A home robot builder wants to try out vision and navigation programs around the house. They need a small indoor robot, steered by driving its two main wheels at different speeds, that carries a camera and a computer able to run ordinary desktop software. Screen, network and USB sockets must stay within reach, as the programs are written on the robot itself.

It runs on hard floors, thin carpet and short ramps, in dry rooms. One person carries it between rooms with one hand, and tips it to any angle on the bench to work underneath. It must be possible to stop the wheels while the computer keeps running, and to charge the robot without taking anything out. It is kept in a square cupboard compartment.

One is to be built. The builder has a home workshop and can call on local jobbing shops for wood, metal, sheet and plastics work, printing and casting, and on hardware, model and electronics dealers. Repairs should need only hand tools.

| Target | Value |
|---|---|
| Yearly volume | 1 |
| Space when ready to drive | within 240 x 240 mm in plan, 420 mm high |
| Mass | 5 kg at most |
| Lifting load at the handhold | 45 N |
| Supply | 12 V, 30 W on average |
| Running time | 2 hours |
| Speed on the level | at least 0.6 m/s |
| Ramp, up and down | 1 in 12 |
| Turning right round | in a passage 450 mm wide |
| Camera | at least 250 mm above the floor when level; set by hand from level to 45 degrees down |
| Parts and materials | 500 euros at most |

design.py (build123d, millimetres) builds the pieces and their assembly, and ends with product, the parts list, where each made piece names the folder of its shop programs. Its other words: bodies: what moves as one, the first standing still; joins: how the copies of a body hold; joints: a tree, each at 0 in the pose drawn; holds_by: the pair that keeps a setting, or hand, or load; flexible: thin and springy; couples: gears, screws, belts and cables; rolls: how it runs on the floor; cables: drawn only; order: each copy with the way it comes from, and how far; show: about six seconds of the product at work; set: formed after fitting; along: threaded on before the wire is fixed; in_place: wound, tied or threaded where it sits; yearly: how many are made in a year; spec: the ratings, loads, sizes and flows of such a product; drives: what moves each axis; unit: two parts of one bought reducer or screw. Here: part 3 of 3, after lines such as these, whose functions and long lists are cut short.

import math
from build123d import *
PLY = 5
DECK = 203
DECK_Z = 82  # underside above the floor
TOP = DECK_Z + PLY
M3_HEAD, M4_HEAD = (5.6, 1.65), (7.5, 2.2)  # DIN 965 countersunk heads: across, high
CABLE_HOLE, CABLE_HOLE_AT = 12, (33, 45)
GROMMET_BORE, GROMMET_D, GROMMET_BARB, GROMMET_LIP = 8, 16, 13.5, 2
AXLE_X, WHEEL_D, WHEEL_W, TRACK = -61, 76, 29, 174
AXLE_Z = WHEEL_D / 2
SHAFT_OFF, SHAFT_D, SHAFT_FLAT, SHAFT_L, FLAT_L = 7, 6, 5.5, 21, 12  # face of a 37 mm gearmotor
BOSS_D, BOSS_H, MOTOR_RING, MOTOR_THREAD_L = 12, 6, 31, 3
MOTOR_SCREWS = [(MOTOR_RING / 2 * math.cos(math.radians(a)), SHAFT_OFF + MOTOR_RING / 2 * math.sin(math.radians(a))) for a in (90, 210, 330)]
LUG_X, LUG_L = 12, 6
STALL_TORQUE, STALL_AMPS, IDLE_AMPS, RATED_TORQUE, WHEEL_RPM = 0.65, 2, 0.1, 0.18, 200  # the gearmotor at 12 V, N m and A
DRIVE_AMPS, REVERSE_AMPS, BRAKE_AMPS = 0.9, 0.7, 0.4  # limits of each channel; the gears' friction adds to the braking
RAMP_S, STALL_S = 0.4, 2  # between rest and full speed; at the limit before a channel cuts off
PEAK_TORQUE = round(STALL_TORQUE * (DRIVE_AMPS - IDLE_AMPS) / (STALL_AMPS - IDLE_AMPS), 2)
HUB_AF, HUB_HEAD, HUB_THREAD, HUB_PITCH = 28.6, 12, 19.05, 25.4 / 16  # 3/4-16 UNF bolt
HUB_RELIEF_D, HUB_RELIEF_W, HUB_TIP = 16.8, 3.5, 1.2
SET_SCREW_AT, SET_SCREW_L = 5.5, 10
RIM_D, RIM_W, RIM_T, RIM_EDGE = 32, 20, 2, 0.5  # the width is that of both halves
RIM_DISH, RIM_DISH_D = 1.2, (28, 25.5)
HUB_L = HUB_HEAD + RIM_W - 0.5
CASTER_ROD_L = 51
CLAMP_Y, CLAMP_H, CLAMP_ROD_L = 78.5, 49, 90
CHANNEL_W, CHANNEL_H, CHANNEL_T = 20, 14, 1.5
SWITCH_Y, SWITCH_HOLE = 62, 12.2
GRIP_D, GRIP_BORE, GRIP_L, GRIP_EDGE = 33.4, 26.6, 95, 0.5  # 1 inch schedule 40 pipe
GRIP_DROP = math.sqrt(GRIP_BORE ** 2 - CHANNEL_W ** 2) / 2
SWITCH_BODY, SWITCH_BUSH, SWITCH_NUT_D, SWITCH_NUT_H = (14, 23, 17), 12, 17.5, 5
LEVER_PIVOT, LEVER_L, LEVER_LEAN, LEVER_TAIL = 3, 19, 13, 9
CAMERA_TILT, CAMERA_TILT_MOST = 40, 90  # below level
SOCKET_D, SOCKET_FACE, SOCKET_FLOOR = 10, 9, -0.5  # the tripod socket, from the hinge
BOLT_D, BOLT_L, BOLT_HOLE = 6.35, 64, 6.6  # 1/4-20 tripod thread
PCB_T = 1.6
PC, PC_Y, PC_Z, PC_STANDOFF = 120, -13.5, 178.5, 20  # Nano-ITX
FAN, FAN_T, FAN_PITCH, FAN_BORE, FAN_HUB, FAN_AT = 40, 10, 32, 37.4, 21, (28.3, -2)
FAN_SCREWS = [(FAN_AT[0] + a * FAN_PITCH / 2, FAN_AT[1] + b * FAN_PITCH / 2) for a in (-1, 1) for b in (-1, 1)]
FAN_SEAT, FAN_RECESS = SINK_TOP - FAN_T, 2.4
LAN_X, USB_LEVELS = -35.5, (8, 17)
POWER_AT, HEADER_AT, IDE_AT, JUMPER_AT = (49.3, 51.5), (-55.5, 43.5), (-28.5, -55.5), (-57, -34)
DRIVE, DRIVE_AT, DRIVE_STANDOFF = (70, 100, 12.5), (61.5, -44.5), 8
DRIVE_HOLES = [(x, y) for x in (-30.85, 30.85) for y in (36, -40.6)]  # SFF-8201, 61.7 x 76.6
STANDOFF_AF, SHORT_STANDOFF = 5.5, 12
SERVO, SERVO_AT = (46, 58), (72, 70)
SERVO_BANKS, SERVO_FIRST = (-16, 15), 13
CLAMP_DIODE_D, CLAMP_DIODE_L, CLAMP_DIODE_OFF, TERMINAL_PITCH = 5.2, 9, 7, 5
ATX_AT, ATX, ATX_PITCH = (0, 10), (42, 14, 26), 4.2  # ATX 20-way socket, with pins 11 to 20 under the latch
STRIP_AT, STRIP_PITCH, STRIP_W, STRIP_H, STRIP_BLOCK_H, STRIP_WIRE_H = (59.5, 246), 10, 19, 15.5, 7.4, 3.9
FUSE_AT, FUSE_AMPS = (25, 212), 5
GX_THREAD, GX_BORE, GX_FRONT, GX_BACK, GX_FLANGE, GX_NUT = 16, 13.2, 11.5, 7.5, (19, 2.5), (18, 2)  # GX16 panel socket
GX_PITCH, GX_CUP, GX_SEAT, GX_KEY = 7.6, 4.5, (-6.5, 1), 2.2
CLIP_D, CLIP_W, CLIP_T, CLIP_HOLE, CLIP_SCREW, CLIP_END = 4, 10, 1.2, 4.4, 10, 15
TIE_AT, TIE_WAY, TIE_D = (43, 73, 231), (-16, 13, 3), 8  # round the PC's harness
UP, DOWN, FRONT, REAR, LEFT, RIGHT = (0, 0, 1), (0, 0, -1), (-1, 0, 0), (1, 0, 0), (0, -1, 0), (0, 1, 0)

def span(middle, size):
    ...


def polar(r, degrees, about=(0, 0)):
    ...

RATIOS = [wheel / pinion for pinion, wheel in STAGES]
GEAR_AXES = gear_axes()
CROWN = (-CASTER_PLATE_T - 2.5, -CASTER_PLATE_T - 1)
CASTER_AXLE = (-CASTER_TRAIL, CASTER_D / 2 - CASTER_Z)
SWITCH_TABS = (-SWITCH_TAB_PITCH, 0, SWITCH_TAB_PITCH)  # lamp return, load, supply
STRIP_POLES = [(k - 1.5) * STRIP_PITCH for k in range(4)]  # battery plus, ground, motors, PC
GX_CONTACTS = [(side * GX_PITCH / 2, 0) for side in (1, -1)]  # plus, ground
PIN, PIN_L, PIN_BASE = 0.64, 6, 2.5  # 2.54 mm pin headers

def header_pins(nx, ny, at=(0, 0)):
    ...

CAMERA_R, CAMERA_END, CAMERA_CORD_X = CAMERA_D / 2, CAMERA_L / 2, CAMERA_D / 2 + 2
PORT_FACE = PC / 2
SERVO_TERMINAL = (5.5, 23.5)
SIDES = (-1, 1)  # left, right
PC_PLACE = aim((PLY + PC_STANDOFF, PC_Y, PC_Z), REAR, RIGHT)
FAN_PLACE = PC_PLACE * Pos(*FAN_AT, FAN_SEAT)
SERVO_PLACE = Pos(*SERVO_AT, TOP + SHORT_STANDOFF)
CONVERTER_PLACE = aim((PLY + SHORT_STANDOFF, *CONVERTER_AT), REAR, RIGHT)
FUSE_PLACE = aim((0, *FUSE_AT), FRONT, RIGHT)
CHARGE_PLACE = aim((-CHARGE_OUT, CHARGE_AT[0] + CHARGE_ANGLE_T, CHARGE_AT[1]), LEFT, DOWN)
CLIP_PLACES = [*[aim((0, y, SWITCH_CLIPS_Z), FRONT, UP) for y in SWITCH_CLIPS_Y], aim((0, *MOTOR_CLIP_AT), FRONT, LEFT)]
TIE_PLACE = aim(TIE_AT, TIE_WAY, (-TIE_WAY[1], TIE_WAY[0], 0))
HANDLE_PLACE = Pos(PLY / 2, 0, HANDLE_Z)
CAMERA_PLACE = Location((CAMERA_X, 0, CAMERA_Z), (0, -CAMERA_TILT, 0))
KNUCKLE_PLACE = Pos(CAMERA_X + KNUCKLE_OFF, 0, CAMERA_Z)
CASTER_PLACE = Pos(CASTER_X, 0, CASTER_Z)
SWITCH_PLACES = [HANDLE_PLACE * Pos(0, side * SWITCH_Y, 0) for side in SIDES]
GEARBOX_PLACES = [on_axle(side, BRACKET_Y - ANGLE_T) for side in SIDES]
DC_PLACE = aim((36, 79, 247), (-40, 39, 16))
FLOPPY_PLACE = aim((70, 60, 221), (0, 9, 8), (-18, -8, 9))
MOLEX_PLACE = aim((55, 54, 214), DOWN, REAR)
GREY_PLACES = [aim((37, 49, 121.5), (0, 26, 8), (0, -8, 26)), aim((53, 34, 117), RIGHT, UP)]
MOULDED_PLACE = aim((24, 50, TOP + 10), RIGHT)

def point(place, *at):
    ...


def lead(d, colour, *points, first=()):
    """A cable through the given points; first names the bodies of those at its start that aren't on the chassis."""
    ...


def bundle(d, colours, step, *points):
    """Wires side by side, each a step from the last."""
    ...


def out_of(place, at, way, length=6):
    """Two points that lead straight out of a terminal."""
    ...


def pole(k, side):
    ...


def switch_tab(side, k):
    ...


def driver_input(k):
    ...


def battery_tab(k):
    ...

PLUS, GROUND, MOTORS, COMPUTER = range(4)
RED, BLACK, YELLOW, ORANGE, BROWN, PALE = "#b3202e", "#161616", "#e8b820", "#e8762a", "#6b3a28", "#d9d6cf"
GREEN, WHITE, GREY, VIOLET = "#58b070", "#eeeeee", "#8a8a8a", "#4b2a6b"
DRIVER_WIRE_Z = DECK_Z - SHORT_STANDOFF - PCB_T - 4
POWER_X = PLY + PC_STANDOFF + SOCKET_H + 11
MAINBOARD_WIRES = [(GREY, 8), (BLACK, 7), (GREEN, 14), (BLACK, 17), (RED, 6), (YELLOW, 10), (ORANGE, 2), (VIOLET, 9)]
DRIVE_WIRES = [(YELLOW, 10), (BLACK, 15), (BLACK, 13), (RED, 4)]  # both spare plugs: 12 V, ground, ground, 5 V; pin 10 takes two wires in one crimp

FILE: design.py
def in_clip(n, angle):
    """Three points that lead along one of the wires that a clip grips."""
    across, up = polar(CLIP_D / 4 + 0.1, angle)
    return [point(CLIP_PLACES[n], across, along, CLIP_T + CLIP_D / 2 + up) for along in (-0.7 * CLIP_W, 0, 0.7 * CLIP_W)]


def in_grommet(dx, dy):
    return [(CABLE_HOLE_AT[0] + dx, CABLE_HOLE_AT[1] + dy, z) for z in (TOP + GROMMET_LIP + 1, DECK_Z - GROMMET_LIP - 1)]


def in_tie(k):
    """Where the harness's wire k passes the tie: nine lie round three."""
    at = polar(TIE_D / 2 - 1, 40 * k) if k < 9 else polar(1.1, 120 * k)
    return [point(TIE_PLACE, *at, along) for along in (-2.5, 2.5)]


def from_left_switch(k, colour, to):
    """Down beside the upright's edge, through two clips above the battery, and up to the strip."""
    x, y, z, angle = -12.5 - 2.2 * (k > 0), -78 + 2.5 * k, STRIP_AT[1] + STRIP_POLES[to], (210, 90, 330)[k]
    return lead(2, colour, *switch_tab(-1, k), (-5 - k, SWITCH_TABS[k] - SWITCH_Y - 1, 295), (x + 3, y + 1, 276), (x, y, 254), (x + 2 * k, y, 230),
                (-8 - k % 2 * 2.2, y + 3, 206), (-4 - k % 2 * 2.2, y + 15, 190 + k), *in_clip(0, angle), *in_clip(1, angle),
                (-6 - k % 2 * 2.5, 37 - k, 191 + 1.5 * k), (-12 - k % 2 * 2.5, 43 - 1.5 * k, 205), (-15 - k % 2 * 2.5, 41 - k, z - 16),
                (-9 - k % 2, 41, z - 4), *pole(to, -1)[::-1])


def to_driver(k, colour, source):
    """Down the front of the upright through a clip, round its edge and through the deck."""
    z, step = STRIP_AT[1] + STRIP_POLES[source], 2.2 * k
    return lead(2, colour, *pole(source, 1), (-6 - step, 82, z - 6), (-9 - step, 86, z - 20), *in_clip(2, 270 - 180 * k)[::-1], (-7 - step, 86, 150),
                (-5, 92, 131 - step), (8, 93, 123 - step), (21, 88, 114 - step), (32, 77, 107 - step), (37, 62, 101 - step), (36.5 - step, 52, 98 - step / 2),
                *in_grommet(1.1 - step, 2.2), (27 - step, 47, 70 + step / 2), (13 - 4 * k, 46, 66), (4.5 - 4.5 * k, 43, 65),
                (2.5 - 5 * k, 36, DRIVER_WIRE_Z), (2.5 - 5 * k, 30, DRIVER_WIRE_Z))


def from_usb_plug(k, heading, r=12.3):
    """Out of the strain relief and over the top."""
    start, way = point(PC_PLACE, LAN_X, PORT_FACE + 42, USB_LEVELS[k]), Vector(*polar(1, heading))
    return [start - (0, 0, 6), *[start + way * (r - along) + (0, 0, up) for along, up in (polar(r, turn) for turn in range(0, 151, 30))]]


def into_converter(pin, x):
    """Down at x behind the converter's plug, and into the cavity of an ATX pin."""
    row, column = divmod(pin - 1, 10)
    across = (4.5 - column) * ATX_PITCH
    end = point(CONVERTER_PLACE, ATX_AT[0] + across, ATX_AT[1] + (row - 0.5) * ATX_PITCH, PCB_T + ATX[2])
    return [(x, end.Y - 0.65 * across, end.Z + 14), (x - 2, end.Y - 0.25 * across, end.Z + 3), end]


def harness(k, colour, pin):
    """One wire from the mainboard's plug to the converter's, by way of the tied-up loop."""
    y, a = 27 + 2.5 * k, k * 2.4
    dx, dz = 4.2 * math.cos(a), 4.2 * math.sin(a)
    return lead(1.8, colour, (POWER_X - 1, y, 230), (POWER_X + 5, y + 1, 230), (60 - k, 47 + k / 2, 232 + dz / 2), (53 + dx / 2, 61, 230 + dz / 2),
                *in_tie(k), (31 + dx / 2, 82, 233 + dz / 2), (22 + dx, 90, 234 + dz), (24 + dx, 100, 226 + dz), (35 + dx, 92, 219 + dz), (47 + dx, 80, 216 + dz),
                *into_converter(pin, 58 + dx))


def from_usb_header(row, k, colour):
    """Each row of the header is one port: its 5 V, ground and two data wires run into the sleeve of one pale lead."""
    start = point(PC_PLACE, *header_pins(2, 4, HEADER_AT)[4 * row + k], PCB_T + PIN_BASE + 8)
    end = Vector(42 + 4 * row, -78, 220 - 4 * row)
    return lead(1, colour, start, start + (4 + 2 * row, -1, -0.6), (start + end) / 2 + (4 + row, -1, 0.6), end)


def to_servo_rail(k, colour):
    """From the mainboard's 5 V socket, over the drive and under the servo controller to one pole of its terminal."""
    x, z = SERVO_AT[0] + SERVO_TERMINAL[0] + span(0, TERMINAL_PITCH)[k], span(0, 1.1)[k]
    pair = [(32, -70.5, 130), (41, -71, 129), (52, -72, 121), (66, -79, 118), (74, -79, 121), (71, -62, 122), (67, -40, 121), (55, -22, 119.5),
            (42, 0, 114), (42, 22, 104), (51, 32, 95), (65, 52, 92), (75, 80, 92)]
    return lead(1, colour, *[Vector(p) + (0, 0, z) for p in pair], (x, 96, 95), (x, 101.5, 99.5), (x, 100, 103.5), (x, 96, 104))

# Rails and loads
#   12 V battery, 5 A fuse, terminal strip (plus, ground, motors, PC). The robot draws 3.9 A at most, and no plug or wire is rated under the fuse.
#     The charging socket (2 A) is on plus and ground, behind the fuse. Wires that share a screw are crimped in one ferrule, 3.5 mm2 at most.
#   12 V motor rail, 1.8 A at most: red switch, strip, 1 mm2 pair, motor driver (5 A a channel), a 0.75 mm2 pair to each motor.
#     The driver ramps every command, limits the current both ways, cuts off a blocked motor and ramps to rest when the pulses stop.
#     The red switch is the stop: it cuts both drives, which coast, and leaves the PC running. There are no brakes and no encoders.
#     With the switch open, the diode across the driver's supply takes what the motors feed back and holds the rail under 22 V.
#   12 V PC rail, 2 A: blue switch, strip, DC plug and jack, converter (3.3, 5 and 12 V, 60 W), harness, mainboard.
#     The converter's 5 V standby feeds the mainboard's start logic, which is set to turn the other rails on as soon as it has power.
#   From the mainboard: the fan by its own lead, the drive by the ribbon (5 V 0.5 A), the webcam and the servo controller by USB (5 V 0.5 A each),
#     and the servo rail by a thin pair (5 V 0.1 A). Two servo leads take the pulses to the motor driver.
#   Each switch's lamp returns to ground by its black wire. No wire that the battery feeds directly is under 0.75 mm2.
cables = [
    lead(2.2, RED, *battery_tab(0), (-45, 54, 226), (-34, 24, 235), (-22, 3, 236), (-10, 0, 231), *out_of(FUSE_PLACE, (-13, -15.5, 5.5), FRONT, 5)[::-1]),
    lead(2.2, RED, *out_of(FUSE_PLACE, (13, -15.5, 5.5), REAR, 3), (-4, 50, 222), (-3, 64, 218), (-3, 78, 219), (-3.5, 82, 226), *pole(PLUS, 1)[::-1]),
    lead(2.2, BLACK, *battery_tab(1), (-19, 70, 221), (-19, 82, 231), (-10, 84, 240), *pole(GROUND, 1)[::-1]),
    *[lead(1.8, colour, *out_of(CHARGE_PLACE, (*GX_CONTACTS[k], -GX_BACK - GX_CUP + 1), DOWN), (-19, 16, 210 + 5 * k), (-20, 31, 217 + 7 * k),
           (-13, 41, STRIP_AT[1] + STRIP_POLES[k] - 2), *pole(k, -1)[::-1])
      for k, colour in ((PLUS, RED), (GROUND, BLACK))],
    from_left_switch(0, BLACK, GROUND), from_left_switch(1, RED, COMPUTER), from_left_switch(2, RED, PLUS),
    lead(2, BLACK, *switch_tab(1, 0), (-5, 60, 296), (-10, 54, 280), (-8, 39, 262), (-5, 37, 247), *pole(GROUND, -1)[::-1]),
    lead(2, RED, *switch_tab(1, 1), (-5, 65, 296), (-10, 71, 280), (-8, 81, 266), (-5, 81, 255), *pole(MOTORS, 1)[::-1]),
    lead(2, RED, *switch_tab(1, 2), (-6, 67, 296), (-13, 70, 280), (-13, 82, 256), (-7, 83, 238), *pole(PLUS, 1)[::-1]),
    lead(1.8, RED, *pole(COMPUTER, 1), (-4, 85, 254), (1, 96, 246), (10, 101, 250), (17, 97, 255), point(DC_PLACE, 0, 0, 20)),
    lead(1.8, BLACK, *pole(GROUND, 1), (-4, 85, 241), (1, 96, 243), (10, 101, 248), (17, 97, 253), point(DC_PLACE, 0, 0, 20)),
    lead(2, WHITE, *out_of(DC_PLACE, (0, 0, -38), DOWN, 3), (68, 48, 231), (73, 51, 222), (75, 59, 211), (72, 73, 205), (62, 88, 196), (52, 97, 178),
         (36, 96, 163), (PLY + SHORT_STANDOFF + PCB_T, 95, 168)),
    lead(2, BLACK, *out_of(DC_PLACE, (0, 0, -38), DOWN, 3), (67.5, 48.5, 231.5), (71, 52, 222), (72, 60, 212), (69, 73, 207), (60, 86, 198), (54, 91, 179),
         (36, 92, 162), (PLY + SHORT_STANDOFF + PCB_T, 92, 167)),
    *[harness(k, *wire) for k, wire in enumerate(MAINBOARD_WIRES)],
    *[lead(1.4, colour, *out_of(FLOPPY_PLACE, (2.8 * k - 4.2, 0, 3), DOWN, 4), (75 - 2.4 * k, 52 - k, 216 + k), (72 - 2.6 * k, 47.5 - k / 2, 222 + k),
           (65 - 3.4 * k, 50, 224.5 + k / 2), *out_of(MOLEX_PLACE, (6.2 - 4.1 * k, 0, 4), DOWN)[::-1])
      for k, (colour, _) in enumerate(DRIVE_WIRES)],
    *[lead(1.8, colour, *out_of(MOLEX_PLACE, (6.2 - 4.1 * k, 0, 4), DOWN), (58 - 3.7 * k, 58, 224), (52 - 2 * k, 65, 228.5), *in_tie(k + 8),
           (28 - 2 * k, 85, 240 - k), (19 - k, 86 + 3 * k, 228), (30, 88 + 3 * k, 212), (45, 83 + 3.5 * k, 211), *into_converter(pin, 54))
      for k, (colour, pin) in enumerate(DRIVE_WIRES)],
    to_driver(0, RED, MOTORS), to_driver(1, BLACK, GROUND),
    *[lead(1.8, RED, (AXLE_X - LUG_X, side * 11.5, AXLE_Z + SHAFT_OFF), (-72, side * 7, 52), (-62, side * 6, 64), (-42, side * 8, 66),
           (-30, side * 10.5, DRIVER_WIRE_Z), (-22, side * 10.5, DRIVER_WIRE_Z))
      for side in SIDES],
    *[lead(1.8, BLACK, (AXLE_X + LUG_X, side * 11.5, AXLE_Z + SHAFT_OFF), (-47, side * 7, 51), (-39, side * 11, 61), (-30, side * 15.5, DRIVER_WIRE_Z),
           (-22, side * 15.5, DRIVER_WIRE_Z))
      for side in SIDES],
    *bundle(1.2, (BROWN, RED, ORANGE), (1.3, 0, 0), *out_of(SERVO_PLACE, (SERVO_BANKS[0], SERVO_FIRST, 18.1), UP, 4), (53, 89, 127), (46, 93, 118),
            (43, 84, 102), (42, 66, 94), (39, 51, 97), *in_grommet(1, 0), (30, 42, 58), (23, 32, 43), (20, 20, 38), (20, 11, 42), *driver_input(0)),
    *bundle(1.2, (BROWN, RED, ORANGE), (0.9, 0, 0.9), *out_of(SERVO_PLACE, (SERVO_BANKS[1], SERVO_FIRST, 18.1), UP, 3), (80, 83, 126), (66, 79, 125),
            (52, 77, 118), (45, 70, 106), (43, 56, 101), (38, 46, 99), *in_grommet(0, -2), (27, 39, 60), (22, 32, 49), (20, 24, 43), (20, 17, 44),
            *driver_input(1)),
    # USB: the spare length is folded behind the mainboard
    lead(3.8, BLACK, *out_of(CAMERA_PLACE, (CAMERA_CORD_X, 0, 0), REAR), (-20, -24, 309), (0, -42, 304), (12, -59, 288),
         (14, -62, 264), (12, -63, 238), (10, -66, 212), (10, -72, 182), (11, -75, 157), (14, -66, 137), (16, -49, 136), (15, -39, 155), (15, -43, 195),
         (17, -46, 230), (19, -34, 246), (17, -18, 243), (10, -6, 222), (9, -3, 190), (11, 12, 171), (12, 31, 179), (14, 34, 210), (17, 28, 231), (17, 10, 239),
         (19, -4, 226), (20, -6, 199), (15, -20, 191), (9, -33, 201), (10, -26, 228), (14, -24, 252), (17, -28, 270), *from_usb_plug(0, 127)[::-1],
         first=["camera"] * 2),
    lead(3.8, BLACK, *from_usb_plug(1, 182), (17, -51, 274), (17, -53, 256), (19, -56, 230), (18, -60, 195), (17, -67, 165), (12, -58, 145), (9, -45, 150),
         (9, -48, 185), (9, -49, 228), (10, -42, 251), (9, -22, 255), (12, -1, 241), (11, 12, 226), (9, 14, 200), (8, 18, 165), (11, 10, 135), (17, 9, 113),
         (32, 14, 106), (46, 16, 107), (58, 15, 105), (65, 17, 102.6)),
    lead(3, BLACK, *out_of(MOULDED_PLACE, (0, 0, 2), DOWN), (20, 36, 99), (15, 30, 108), (13, 30, 120), (17, 32, 130), (PLY + PC_STANDOFF, 32, 134)),
    lead(4.2, PALE, (42, -78, 220), (40.5, -89, 207), (38, -100, 183), (37, -104, 155), (43, -101, 129), (55, -86, 121), (60, -60, 122), (58, -35, 123),
         (46, -12, 122), (39, 15, 120), *out_of(GREY_PLACES[0], (0, 0, 4), DOWN, 12)[::-1]),
    lead(4.2, PALE, (46, -78, 216), (46, -88, 199), (45, -97, 178), (45, -99, 155), (50, -94, 134), (60, -78, 127), (64.5, -55, 124), (62, -33, 123.5),
         (52, -14, 124), (46, 4, 122), (50, 21, 118), *out_of(GREY_PLACES[1], (0, 0, 4), DOWN, 9)[::-1]),
    lead(5, BLACK, (42, -78, 220), (40.5, -89, 207)), lead(5, BLACK, (46, -78, 216), (46, -88, 199)),  # heat-shrink sleeves
    *[from_usb_header(row, k, colour) for row in (0, 1) for k, colour in enumerate((YELLOW, RED, WHITE, GREEN))],
    *bundle(1, (BLACK, YELLOW, RED), (0, 0, 1), (62.7, 6, 172), (63.3, -3, 170), (63.5, -8, 166.5), (64, -15, 164), (63, -28, 163.2),
            (55, -41, 162.5), (47, -45, 154), (41, -41, 148), (35.6, -39.5, 147.5)),
    to_servo_rail(0, RED), to_servo_rail(1, BLACK),
]


# ---------------------------------------------------------------- product

def copies(name, first, last=None):
    """copies("Nut", 4) names Nut-1 to Nut-4, copies("Nut", 5, 8) the next four."""
    return [f"{name}-{k}" for k in (range(first, last + 1) if last else range(1, first + 1))]


def bought(name, material, finish, grams, *threads):
    return {"bought": name, "material": material, "finish": finish, "grams": grams, **({"threads": list(threads)} if threads else {})}


def unit(name, parts):
    """The parts of one bought unit: name, material, finish, grams and threads of each."""
    return {part: bought(name, *facts) for part, *facts in parts}


def thread(male, d, pitch, start, end):
    return {"male": male, "d": d, "pitch": pitch, "from": list(start), "to": list(end)}


def countersunk(d, length):
    high, pitch = {3: (M3_HEAD[1], 0.5), 4: (M4_HEAD[1], 0.7)}[d]
    return bought(f"countersunk screw DIN 965 M{d} x {length}, cross recess", "steel", "zinc steel", round(0.006 * d * d * (length + 1), 2),
                  thread(True, d, pitch, (0, 0, -high), (0, 0, -length)))


def standoff(length, material):
    return bought(f"hexagon standoff M3 x {length}, female-female, 5.5 across flats, {material}", material, material,
                  length * {"brass": 0.17, "aluminium": 0.055}[material],
                  thread(False, 3, 0.5, (0, 0, 0), (0, 0, length / 2)), thread(False, 3, 0.5, (0, 0, length), (0, 0, length / 2)))


def switch(colour):
    return f"lit toggle switch, {colour} paddle, SPST with detent, 12 V 20 A, M12 bush"


WASHER = bought("large washer ISO7093 M4, 12 x 1, zinc steel", "steel", "zinc steel", 0.8)
GEARMOTOR = unit(f"gear motor with metal spur gearbox 37 mm, 12 V, 30:1, {WHEEL_RPM} rpm, {RATED_TORQUE} N m, 50 N across the shaft", [
    ("Gearbox cover", "zinc", "#77797a paint", 26, *[thread(False, 3, 0.5, (*at, 0), (*at, -MOTOR_THREAD_L)) for at in MOTOR_SCREWS]),
    ("Gearbox frame", "steel", "#b9a877 paint", 24), ("Motor bushes", "bronze", "bronze", 2), ("Output shaft", "steel", "steel", 11),
    ("First gear", "brass", "brass", 3), ("Second gear", "brass", "brass", 3), ("Third gear", "steel", "blackened steel", 3),
    ("Motor rotor", "steel", "steel", 16), ("Motor winding", "copper", "copper", 12), ("Motor can", "steel", "brass", 22),
    ("Motor magnets", "ferrite", "dark grey paint", 18), ("Motor end cap", "pa6", "black plastic", 2), ("Motor brushes", "brass", "nickel", 0.5)])
CASTER = unit("swivel castor, top plate 46 x 36, 34 x 17 rubber, 20 kg", [
    ("Caster plate", "steel", "zinc steel", 24), ("Caster balls", "steel", "steel", 2), ("Caster fork", "steel", "zinc steel", 22),
    ("Caster wheel", "rubber", "black plastic", 17)])
BATTERY_UNIT = unit("sealed lead-acid battery 12 V 7 Ah, 151 x 65 x 94", [
    ("Battery case", "abs", "#bdbdb8 plastic", 130), ("Battery lid", "abs", "#1f5582 plastic", 70), ("Battery plates", "lead", "grey paint", 2200)])
WEBCAM = unit("USB webcam 5 V 0.5 W with torque hinge and 1/4-20 tripod socket", [
    ("Camera knuckle", "zinc", "black paint", 16, thread(False, BOLT_D, 1.27, (SOCKET_FACE, 0, 0), (SOCKET_FLOOR, 0, 0))),
    ("Camera housing", "abs", "black plastic", 32), ("Camera cap", "abs", "#9a9c9e plastic", 1.5), ("Camera button", "abs", "black plastic", 0.1),
    ("Camera lens", "glass", "clear", 2), ("Camera sensor", "FR4", "green plastic", 2)])
MAINBOARD = unit("Nano-ITX mainboard 120 x 120, 15 W, with memory and heat sink", [
    ("PC board", "FR4", "#1b3550 plastic", 55), ("PC chips", "pbt", "black plastic", 35), ("PC pins", "brass", "gold", 1),
    ("PC memory", "FR4", "#1d6b45 plastic", 10),
    ("PC shields", "steel", "nickel", 30), ("PC port block", "pbt", "#1f55c4 plastic", 14), ("PC fan sockets", "pa6", "white plastic", 1),
    ("Microphone jack", "pbt", "#e8a070 plastic", 0.2), ("Line-in jack", "pbt", "#8cc4e0 plastic", 0.2), ("Line-out jack", "pbt", "#b5dba5 plastic", 0.2),
    ("Video jack", "pbt", "#e6dd7a plastic", 0.3), ("PC jumper", "pbt", "#e0405a plastic", 0.2),
    ("Heat sink", "aluminium", "aluminium", 150, *[thread(False, 3, 0.5, (*at, FAN_SEAT), (*at, FAN_SEAT - 6)) for at in FAN_SCREWS])])
FAN_UNIT = unit("fan 40 x 40 x 10, 12 V 0.8 W, three leads", [("Fan frame", "pbt", "black plastic", 10), ("Fan rotor", "pbt", "dark grey plastic", 7)])
HARD_DRIVE = unit("hard drive 2.5 inch, 44-pin, 5 V 2.5 W, 100 x 70 x 12.5", [
    ("Drive base", "aluminium", "black paint", 75, *[thread(False, 3, 0.5, (*at, 0), (*at, 3.5)) for at in DRIVE_HOLES],
     *[thread(False, 3, 0.5, (DRIVE[0] / 2, y, 3), (DRIVE[0] / 2 - 2.4, y, 3)) for _, y in DRIVE_HOLES[:2]]),
    ("Drive cover", "stainless steel", "stainless steel", 22), ("Drive platters", "aluminium", "chrome", 28), ("Drive board", "FR4", "#1d6b45 plastic", 15)])
SERVO_CONTROLLER = unit("USB servo controller board, 16 channels, 5 V", [
    ("Servo board", "FR4", "#146b3c plastic", 9), ("Servo chips", "pbt", "black plastic", 6), ("Servo socket", "steel", "nickel", 1.5),
    ("Servo pins", "brass", "gold", 1), ("Servo terminal", "pa6", "#7fb56a plastic", 2)])
MOTOR_DRIVER = unit("two-channel DC motor driver, servo pulse inputs, 7 to 30 V, 5 A a channel, ready programmed, "
                    f"set to {DRIVE_AMPS} A forward, {REVERSE_AMPS} A in reverse, {BRAKE_AMPS} A braking, a {RAMP_S} s ramp and stall cut-off after {STALL_S} s", [
    ("Motor driver", "FR4", "green plastic", 11), ("Driver chips", "pbt", "black plastic", 9), ("Driver pins", "brass", "gold", 0.12),
    ("Driver terminal", "pa6", "#7fb56a plastic", 2)])
CHARGING_UNIT = unit("keyed panel socket GX16, 2 female contacts, 7 A", [
    ("Charging socket", "zinc", "nickel", 9.6, thread(True, GX_THREAD, 1, (0, 0, 0), (0, 0, GX_FRONT))), ("Charging insert", "bakelite", "black plastic", 2.5),
    ("Charging contacts", "brass", "brass", 1.5)])
CONVERTER_UNIT = unit("DC-DC converter board, 12 V in, 3.3, 5 and 12 V out with 5 V standby, ATX 20-way socket, 60 W", [
    ("Converter board", "FR4", "#146b3c plastic", 9), ("Converter parts", "ferrite", "black plastic", 14), ("Converter socket", "pa6", "#dedfe4 plastic", 12)])
TERMINALS = unit("four-way screw connector strip, 10 mm pitch, 32 A", [("Terminal strip", "pa6", "white plastic", 5), ("Terminal tubes", "brass", "brass", 9)])
RIBBON = unit("44-way ribbon cable with two sockets", [("Ribbon cable", "pvc", "#d3d9de plastic", 10), ("Ribbon plug", "pbt", "black plastic", 2),
                                                       ("Ribbon end plug", "pbt", "black plastic", 4)])
RIBBON["Ribbon cable"]["flexible"] = True
DC_LINK = unit("DC plug and jack 5.5 x 2.1, 12 V 5 A", [("DC plug", "pvc", "black plastic", 4), ("DC jack", "brass", "nickel", 7),
                                                        ("DC jack sleeve", "pvc", "black plastic", 2)])
SWITCH_THREAD = thread(True, SWITCH_BUSH, 1, (0, 0, -CHANNEL_T), (0, 0, SWITCH_NUT_H))
RING_NUT = bought("knurled ring nut M12 x 1, nylon", "pa6", "black plastic", 0.9, thread(False, SWITCH_BUSH, 1, (0, 0, 0), (0, 0, SWITCH_NUT_H)))
SPINDLES = [("rotor", "Motor rotor"), ("first gear", "First gear"), ("second gear", "Second gear"), ("third gear", "Third gear"), ("wheel", "Output shaft")]
DRIVES = [("left", 1), ("right", 2)]
SWITCH_PATH = [[0, 0, -CHANNEL_T - SWITCH_NUT_H - 0.2], [0, 0.65, 0], [0, *polar(9.6, LEVER_LEAN - 90)], [0, 0, -25],
               [30, 0, 0]]  # the paddle goes through the hole along its lean


def put(names, way, travel):
    return {"put": [names] if isinstance(names, str) else names, "from": list(way), "travel": travel}


def firsts(parts):
    return [f"{name}-1" for name in parts]


def drive_steps(n):
    """One gearmotor on its bracket, and its wheel."""
    outward = (0, SIDES[n - 1], 0)
    return [
        {"group": f"gearmotor {n}", "steps": [{"put": [f"{name}-{n}" for name in GEARMOTOR]}, put(f"Capacitor-{2 * n - 1}", (-outward[1], 0, 0), 15),
                                              put(f"Capacitor-{2 * n}", (outward[1], 0, 0), 15)]},
        {"put": [f"@gearmotor {n}"], "path": [[0, -outward[1] * (SHAFT_L + 0.3), 0], [0, 0, -60]]},
        put(copies("Motor screw", 3 * n - 2, 3 * n), outward, 12),
        {"group": f"wheel {n}", "steps": [{"put": [f"Wheel hub-{n}"]}, put(f"Wheel centre-{2 * n - 1}", outward, 25), put(f"Tyre-{n}", outward, 30),
                                          put(f"Wheel centre-{2 * n}", outward, 20)]},
        put(f"@wheel {n}", outward, 30),
        put(f"Set screw-{n}", (outward[1], 0, 0), 16)]


product = {
    "name": "Differential drive robot",
    "yearly": 1,
    "pieces": {
        "Deck": {"folder": "deck", "material": "plywood", "finish": "oak"},
        "Upright": {"folder": "upright", "material": "plywood", "finish": "oak"},
        "Corner brace": {"folder": "corner_brace", "material": "mild steel S235", "finish": "brass"},
        "Motor bracket": {"folder": "motor_bracket", "material": "aluminium 6063-T6", "finish": "aluminium"},
        "Bracket shim": {"folder": "bracket_shim", "material": "ABS", "finish": "black plastic"},
        "Wheel hub": {"folder": "wheel_hub", "material": "free-cutting steel 11SMnPb30", "finish": "zinc steel",
                      "threads": [thread(True, HUB_THREAD, HUB_PITCH, (0, 0, HUB_HEAD + HUB_RELIEF_W), (0, 0, HUB_L))]},
        "Wheel centre": {"folder": "wheel_centre", "material": "aluminium 6061-T6", "finish": "aluminium",
                         "threads": [thread(False, HUB_THREAD, HUB_PITCH, (0, 0, 0), (0, 0, RIM_W / 2 - RIM_DISH))]},
        "Clamp bar": {"folder": "clamp_bar", "material": "aluminium 6063-T6", "finish": "aluminium"},
        "Handle frame": {"folder": "handle_frame", "material": "aluminium 6061-T4", "finish": "aluminium", "set": True},
        "Grip": {"folder": "grip", "material": "PVC", "finish": "#ecebe4 plastic"},
        "Socket bracket": {"folder": "socket_bracket", "material": "aluminium 6063-T6", "finish": "aluminium"},
        **GEARMOTOR, **CASTER, **BATTERY_UNIT, **WEBCAM, **MAINBOARD, **FAN_UNIT, **HARD_DRIVE, **SERVO_CONTROLLER, **CONVERTER_UNIT, **TERMINALS, **RIBBON,
        **DC_LINK, **MOTOR_DRIVER, **CHARGING_UNIT,
        **unit(switch("blue"), [("PC switch", "pa6", "black plastic", 8, SWITCH_THREAD), ("Blue lever", "pc", "#1f7dff plastic", 1.6)]),
        **unit(switch("red"), [("Motor switch", "pa6", "black plastic", 8, SWITCH_THREAD), ("Red lever", "pc", "#d8121a plastic", 1.6)]),
        "PC switch nut": RING_NUT, "Motor switch nut": RING_NUT,
        "Tyre": bought("ribbed model aircraft tyre 76 x 29", "rubber", "black rubber", 60),
        "Capacitor": bought("ceramic capacitor 100 nF 50 V", "ceramic", "#2a9fd8 plastic", 0.3),
        "Blue push-on": bought("insulated push-on terminal 4.8 mm, blue, 15 A", "brass", "#9fbbe6 plastic", 1),
        "Red push-on": bought("insulated push-on terminal 4.8 mm, red, 10 A", "brass", "#c8506a plastic", 1),
        "USB plug": bought("USB A plug, moulded on its lead", "pvc", "#1c1d20 plastic", 8),
        "Mini USB plug": bought("USB mini-B plug, moulded on its lead", "pvc", "#1c1d20 plastic", 3),
        "USB socket": bought("USB A socket, moulded on its lead", "pvc", PALE + " plastic", 9),
        "Header plug": bought("header socket 2 x 4, 2.54 mm", "pbt", "black plastic", 1),
        "Servo plug": bought("servo plug, 3 poles, 2.54 mm", "pbt", "black plastic", 0.5),
        "Power plug": bought("mainboard power plug, 12 poles, 5 A a pole", "pa6", "black plastic", 3),
        "Spare drive plug": bought("four-way drive power plug", "pa6", "white plastic", 1),
        "Spare power plug": bought("four-way power plug, 5.08 mm", "pa6", "#dedfe4 plastic", 3),
        "Spare moulded plug": bought("round plug, moulded on its lead", "pvc", "#1c1d20 plastic", 8),
        "Charging nut": bought("panel nut M16 x 1", "brass", "nickel", 1.4, thread(False, GX_THREAD, 1, (0, 0, 0), (0, 0, GX_NUT[1]))),
        "Fuse holder": bought(f"in-line blade fuse holder with {FUSE_AMPS} A fuse", "pvc", "black plastic", 8),
        "Clamp diode": bought("suppressor diode 1.5KE20A, 17 V stand-off, 1500 W", "epoxy", "black plastic", 1),
        "Cable clip": {**bought("nylon P-clip 4 mm, 10 wide, M4, black", "pa6", "black plastic", 0.55), "flexible": True},
        "Harness tie": {**bought("cable tie 2.5 x 100, nylon, 80 N", "pa66", "black plastic", 0.3), "flexible": True},
        "Grommet": bought("push-in rubber grommet for a 12 mm hole, 12 x 8, 5 mm panel", "rubber", "black rubber", 0.9),
        "Corner rivet": {**bought("blind rivet ISO 15977 3.2 x 6, aluminium, for a 3 mm stack", "aluminium", "aluminium", 0.35), "set": True},
        "Fan screw": {"bought": "ISO7045 M3x12", "finish": "blackened steel"},
        "Camera bolt": bought("round head screw 1/4-20 x 64, slotted", "steel", "zinc steel", 15, thread(True, BOLT_D, 1.27, (0, 0, 0), (0, 0, -BOLT_L))),
        "Camera nut": bought("hexagon nut 1/4-20", "steel", "zinc steel", 3, thread(False, BOLT_D, 1.27, (0, 0, 0), (0, 0, 5.5))),
        "Camera washer": bought("washer 1/4 inch, 14 x 1.2", "steel", "zinc steel", 1.1),
        "PC standoff": standoff(PC_STANDOFF, "brass"),
        "Short standoff": standoff(SHORT_STANDOFF, "aluminium"),
        "Drive standoff": bought("male-female hexagon standoff M3 x 8 + 3, 5.5 across flats, brass", "brass", "brass", 1.6,
                                 thread(False, 3, 0.5, (0, 0, 0), (0, 0, 6)), thread(True, 3, 0.5, (0, 0, DRIVE_STANDOFF), (0, 0, DRIVE_STANDOFF + 3))),
        "Brace screw": countersunk(4, 16), "Bracket screw": countersunk(4, 16), "Motor screw": countersunk(3, 6), "Standoff screw": countersunk(3, 10),
        "Brace washer": WASHER, "Caster washer": WASHER, "Clamp washer": WASHER,
        **{name: {"bought": standard} for name, standard in {
            "Brace nut": "ISO4032 M4", "Bracket nut": "ISO4032 M4", "Caster nut": "ISO4032 M4", "Clamp nut": "ISO4032 M4", "Handle nut": "ISO4032 M3",
            "Strip nut": "ISO4032 M3", "Socket bracket nut": "ISO4032 M3", "Clip nut": "ISO4032 M4", "Clip washer": "ISO7089 M4",
            "Caster rod": f"ROD M4x{CASTER_ROD_L}", "Clamp rod": f"ROD M4x{CLAMP_ROD_L}", "Set screw": f"ISO4026 M4x{SET_SCREW_L}",
            "Drive side screw": "ISO7045 M3x4", "Board screw": "ISO7045 M3x6", "Deck screw": "ISO7045 M3x10", "Fuse screw": "ISO7045 M3x10",
            "Handle screw": "ISO7045 M3x12", "Strip screw": "ISO7045 M3x16", "Sink screw": "ISO7045 M3x16", "Socket bracket screw": "ISO7045 M3x10",
            "Clip screw": "ISO7045 M4x12"}.items()},
    },
    "bodies": {
        "chassis": ["Deck-1"],
        **{f"{side} wheel": [f"{name}-{n}" for name in ("Output shaft", "Wheel hub", "Set screw", "Tyre")] + copies("Wheel centre", 2 * n - 1, 2 * n)
           for side, n in DRIVES},
        **{f"{side} {body}": [f"{name}-{n}"] for side, n in DRIVES for body, name in SPINDLES[1:4]},
        **{f"{side} rotor": [f"Motor rotor-{n}", f"Motor winding-{n}"] for side, n in DRIVES},
        "caster fork": ["Caster fork-1"], "caster wheel": ["Caster wheel-1"],
        "camera": ["Camera housing-1", *copies("Camera cap", 2), *copies("Camera button", 2), "Camera lens-1", "Camera sensor-1"],
        "blue lever": ["Blue lever-1"], "red lever": ["Red lever-1"], "fan": ["Fan rotor-1"],
    },
    "joins": [
        *[[f"Tyre-{(k + 1) // 2}", f"Wheel centre-{k}", "press"] for k in range(1, 5)],
        *[[f"Wheel hub-{n}", part, "glue"] for _, n in DRIVES for part in (*copies("Wheel centre", 2 * n - 1, 2 * n), f"Set screw-{n}")],
        ["Camera bolt-1", "Camera knuckle-1", "glue"],
        *[[f"Motor screw-{k}", f"Gearbox cover-{(k + 2) // 3}", "glue"] for k in range(1, 7)],
        *[[f"{name} nut-{k}", f"{name} screw-{k}", "glue"] for name, count in (("Bracket", 8), ("Brace", 8), ("Handle", 2)) for k in range(1, count + 1)],
        *[[f"Clamp nut-{n}", f"Clamp rod-{n}", "glue"] for n in (1, 2)],
        ["Grip-1", "Handle frame-1", "rests"],  # trapped round the channel between the switches, with 3 mm of play
        *[[part, "Servo board-1", "solder"] for part in ("Servo chips-1", "Servo socket-1", "Servo terminal-1")],
        *[[part, "Converter board-1", "solder"] for part in ("Converter parts-1", "Converter socket-1")],
        *[[part, "Motor driver-1", "solder"] for part in ("Driver chips-1", *copies("Driver terminal", 3), "Clamp diode-1")],
        *[[f"Capacitor-{k}", f"Motor brushes-{(k + 1) // 2}", "solder"] for k in range(1, 5)],
        # Plugs and terminals go on and off by hand and hold by their sprung contacts
        ["Blue push-on-1", "PC switch-1", "press"], ["Red push-on-1", "PC switch-1", "press"], ["Red push-on-2", "PC switch-1", "press"],
        ["Blue push-on-2", "Motor switch-1", "press"], ["Red push-on-3", "Motor switch-1", "press"], ["Red push-on-4", "Motor switch-1", "press"],
        ["Blue push-on-3", "Battery plates-1", "press"], ["Red push-on-5", "Battery plates-1", "press"],
        ["USB plug-1", "PC shields-1", "press"], ["USB plug-2", "PC shields-1", "press"], ["Header plug-1", "PC pins-1", "press"],
        ["Power plug-1", "PC chips-1", "press"],
        ["Ribbon plug-1", "PC chips-1", "press"], ["Ribbon end plug-1", "Drive base-1", "press"],
        ["Servo plug-1", "Servo pins-1", "press"], ["Servo plug-2", "Servo pins-1", "press"], ["Mini USB plug-1", "Servo socket-1", "press"],
        ["Servo plug-3", "Driver pins-1", "press"], ["Servo plug-4", "Driver pins-1", "press"],
    ],
    "joints": [
        *[{"name": f"{side} {body}", "type": "hinge", "on": "chassis", "moves": f"{side} {body}",
           "at": point(GEARBOX_PLACES[n - 1] * axis, 0, 0, 0 if body == "wheel" else -10), "axis": RIGHT}
          for side, n in DRIVES for (body, _), axis in zip(SPINDLES, GEAR_AXES)],
        {"name": "caster swivel", "type": "hinge", "on": "chassis", "moves": "caster fork", "at": point(CASTER_PLACE, 0, 0, CROWN[1]), "axis": UP},
        {"name": "caster wheel", "type": "hinge", "on": "caster fork", "moves": "caster wheel", "at": point(CASTER_PLACE, CASTER_AXLE[0], 0, CASTER_AXLE[1]),
         "axis": RIGHT},
        {"name": "camera tilt", "type": "hinge", "on": "chassis", "moves": "camera", "at": KNUCKLE_PLACE.position, "axis": RIGHT,
         "range": [CAMERA_TILT - CAMERA_TILT_MOST, CAMERA_TILT], "holds_by": ["Camera housing-1", "Camera knuckle-1"]},
        {"name": "PC switch", "type": "hinge", "on": "chassis", "moves": "blue lever", "at": point(SWITCH_PLACES[0], 0, 0, LEVER_PIVOT), "axis": FRONT,
         "range": [0, 2 * LEVER_LEAN], "holds_by": ["Blue lever-1", "PC switch-1"]},
        {"name": "motor switch", "type": "hinge", "on": "chassis", "moves": "red lever", "at": point(SWITCH_PLACES[1], 0, 0, LEVER_PIVOT), "axis": FRONT,
         "range": [0, 2 * LEVER_LEAN], "holds_by": ["Red lever-1", "Motor switch-1"]},
        {"name": "fan", "type": "hinge", "on": "chassis", "moves": "fan", "at": point(FAN_PLACE, 0, 0, FAN_T / 2), "axis": REAR},
    ],
    "couples": [{"follows": f"{side} {SPINDLES[k][0]}", "drive": f"{side} {SPINDLES[k + 1][0]}", "ratio": -RATIOS[k],
                 "between": [f"{SPINDLES[k][1]}-{n}", f"{SPINDLES[k + 1][1]}-{n}"], "unit": True} for side, n in DRIVES for k in (3, 2, 1, 0)],
    "drives": [{"joint": f"{side} wheel", "by": [f"Motor can-{n}", f"Motor rotor-{n}"], "rated": RATED_TORQUE, "peak": PEAK_TORQUE,
                "speed": 6 * WHEEL_RPM, "brake": False} for side, n in DRIVES],
    "rolls": {"along": FRONT, "wheels": [["left wheel", "Tyre-1"], ["right wheel", "Tyre-2"], ["caster wheel", "Caster wheel-1"]]},
    "cables": cables,
    "order": [
        {"put": ["Deck-1"]},
        put(copies("Bracket shim", 2), DOWN, 10), put(copies("Motor bracket", 2), DOWN, 20), put(copies("Bracket screw", 8), UP, 20),
        put(copies("Bracket nut", 8), DOWN, 10),
        put(copies("Corner brace", 2), UP, 10), put(copies("Brace screw", 4), UP, 20), put(copies("Brace washer", 4), DOWN, 10),
        put(copies("Brace nut", 4), DOWN, 10),
        *drive_steps(1), *drive_steps(2),
        put(copies("Caster rod", 4), DOWN, 20),
        put(copies("Caster washer", 4), UP, 10), put(copies("Caster nut", 4), UP, 10), put(copies("Caster washer", 5, 8), DOWN, 45),
        put(copies("Caster nut", 5, 8), DOWN, 45),
        put(copies("Caster nut", 9, 12), DOWN, 15), put(firsts(CASTER), DOWN, 15), put(copies("Caster nut", 13, 16), DOWN, 6),
        put("Grommet-1", UP, 10), put(copies("Short standoff", 5, 8), DOWN, 10), put(copies("Standoff screw", 9, 12), UP, 15),
        {"group": "driver", "steps": [{"put": [*firsts(MOTOR_DRIVER), *copies("Driver terminal", 2, 3)]}, put("Clamp diode-1", UP, 10)]},
        put("@driver", DOWN, 10), put(copies("Board screw", 8, 11), DOWN, 10),
        put("Upright-1", UP, 20), put(copies("Brace screw", 5, 8), FRONT, 20), put(copies("Brace washer", 5, 8), REAR, 10),
        put(copies("Brace nut", 5, 8), REAR, 10),
        put(copies("PC standoff", 4) + copies("Short standoff", 4), REAR, 10), put(copies("Standoff screw", 8), FRONT, 15),
        put(firsts(TERMINALS), FRONT, 10), put("Fuse holder-1", FRONT, 10), put([*copies("Strip screw", 2), "Fuse screw-1"], FRONT, 25),
        put(copies("Strip nut", 3), REAR, 10),
        put("Socket bracket-1", FRONT, 10), put(copies("Socket bracket screw", 2), FRONT, 15), put(copies("Socket bracket nut", 2), REAR, 10),
        {"put": firsts(CHARGING_UNIT), "path": [[0, GX_FRONT + 1, 0], [-30, 0, 0]]}, put("Charging nut-1", LEFT, 15),
        put(copies("Cable clip", 3), FRONT, 10), put(copies("Clip washer", 3), FRONT, 10), put(copies("Clip screw", 3), FRONT, 15),
        put(copies("Clip nut", 3), REAR, 10),
        put(firsts(MAINBOARD), REAR, 20), put(firsts(CONVERTER_UNIT), REAR, 20), put([*copies("Board screw", 7), "Sink screw-1"], REAR, 40),
        put(firsts(FAN_UNIT), REAR, 15), put(copies("Fan screw", 4), REAR, 20),
        {"group": "hard drive", "steps": [{"put": firsts(HARD_DRIVE)}, put(copies("Drive standoff", 4), DOWN, 8), put(copies("Drive side screw", 2), REAR, 8)]},
        {"put": ["@hard drive"], "path": [[0, 0, 8], [90, 0, 0]]},
        put(copies("Short standoff", 9, 10), UP, 10), put(copies("Deck screw", 5), DOWN, 15), put(firsts(SERVO_CONTROLLER), UP, 5),
        put(copies("Board screw", 12, 13), UP, 10),
        put("Mini USB plug-1", LEFT, 8), put("Spare moulded plug-1", RIGHT, 45),
        {"put": firsts(RIBBON), "in_place": "threaded"},  # folded by hand and plugged in at both ends
        put(copies("Servo plug", 2), UP, 8), put(copies("Servo plug", 3, 4), DOWN, 8), put(["Header plug-1", "Power plug-1"], REAR, 10),
        put(copies("USB plug", 2), UP, 15),
        {"group": "handle", "steps": [{"put": ["Grip-1"]}, put("Handle frame-1", RIGHT, 215),  # straight, and folded once it is through
                                      put(copies("Corner rivet", 2), REAR, 12), put(copies("Corner rivet", 3, 4), FRONT, 12),
                                      {"put": ["PC switch-1", "Blue lever-1"], "path": SWITCH_PATH},
                                      {"put": ["Motor switch-1", "Red lever-1"], "path": SWITCH_PATH},
                                      {"put": ["PC switch nut-1", "Motor switch nut-1"], "path": [[0, 0, SWITCH_NUT_H + 0.1], [0, -1, 0], [0, -5, 22]]},
                                      put(copies("Blue push-on", 2) + copies("Red push-on", 4), DOWN, 10)]},
        put("@handle", UP, 20), put(copies("Handle screw", 2), REAR, 16), put(copies("Handle nut", 2), FRONT, 10),
        put("Camera bolt-1", REAR, 70), put("Camera washer-1", FRONT, 65), put("Camera nut-1", FRONT, 65),
        put([*firsts(WEBCAM), "Camera cap-2", "Camera button-2"], FRONT, 15),
        put(firsts(BATTERY_UNIT), FRONT, 40), put(copies("Clamp rod", 2), FRONT, 30),
        *[{"put": [f"{name}-{n}"], "path": [[13, 0, 0], [0, 30 * SIDES[n - 1], 0]]} for name in ("Clamp washer", "Clamp nut") for n in (1, 2)],
        put("Clamp bar-1", FRONT, 15), put(copies("Clamp nut", 3, 4), FRONT, 10),
        put(firsts(DC_LINK), RIGHT, 30), put("Spare power plug-1", REAR, 30), put("Spare drive plug-1", REAR, 20), put("USB socket-1", RIGHT, 15),
        {"put": ["USB socket-2"], "path": [[18, 0, 0], [0, 0, 15], [50, 0, 0]]}, {"put": ["Harness tie-1"], "in_place": "tied"},
        put(["Blue push-on-3", "Red push-on-5"], UP, 10),
    ],
    "show": [
        {"light": True, "seconds": 0.5},
        {"move": {"camera tilt": CAMERA_TILT - CAMERA_TILT_MOST, "fan": 720}, "seconds": 1},
        {"move": {"roll": -150}, "seconds": 1.2},
        {"move": {"caster swivel": 180, "camera tilt": CAMERA_TILT}, "seconds": 0.8},
        {"move": {"roll": 300, "fan": 2880}, "seconds": 2},
        {"move": {"motor switch": 2 * LEVER_LEAN}, "seconds": 0.5},
    ],
    "spec": {"grams": 4500,  # mass, watts and hours are estimates
             "size": [None, DECK, 377], "volts": 12, "watts": 30, "run_hours": 2,
             "loads": [{"on": "Grip-1", "newtons": 45, "way": UP, "at": point(HANDLE_PLACE, 0, 0, -GRIP_DROP - GRIP_D / 2)}]},
}
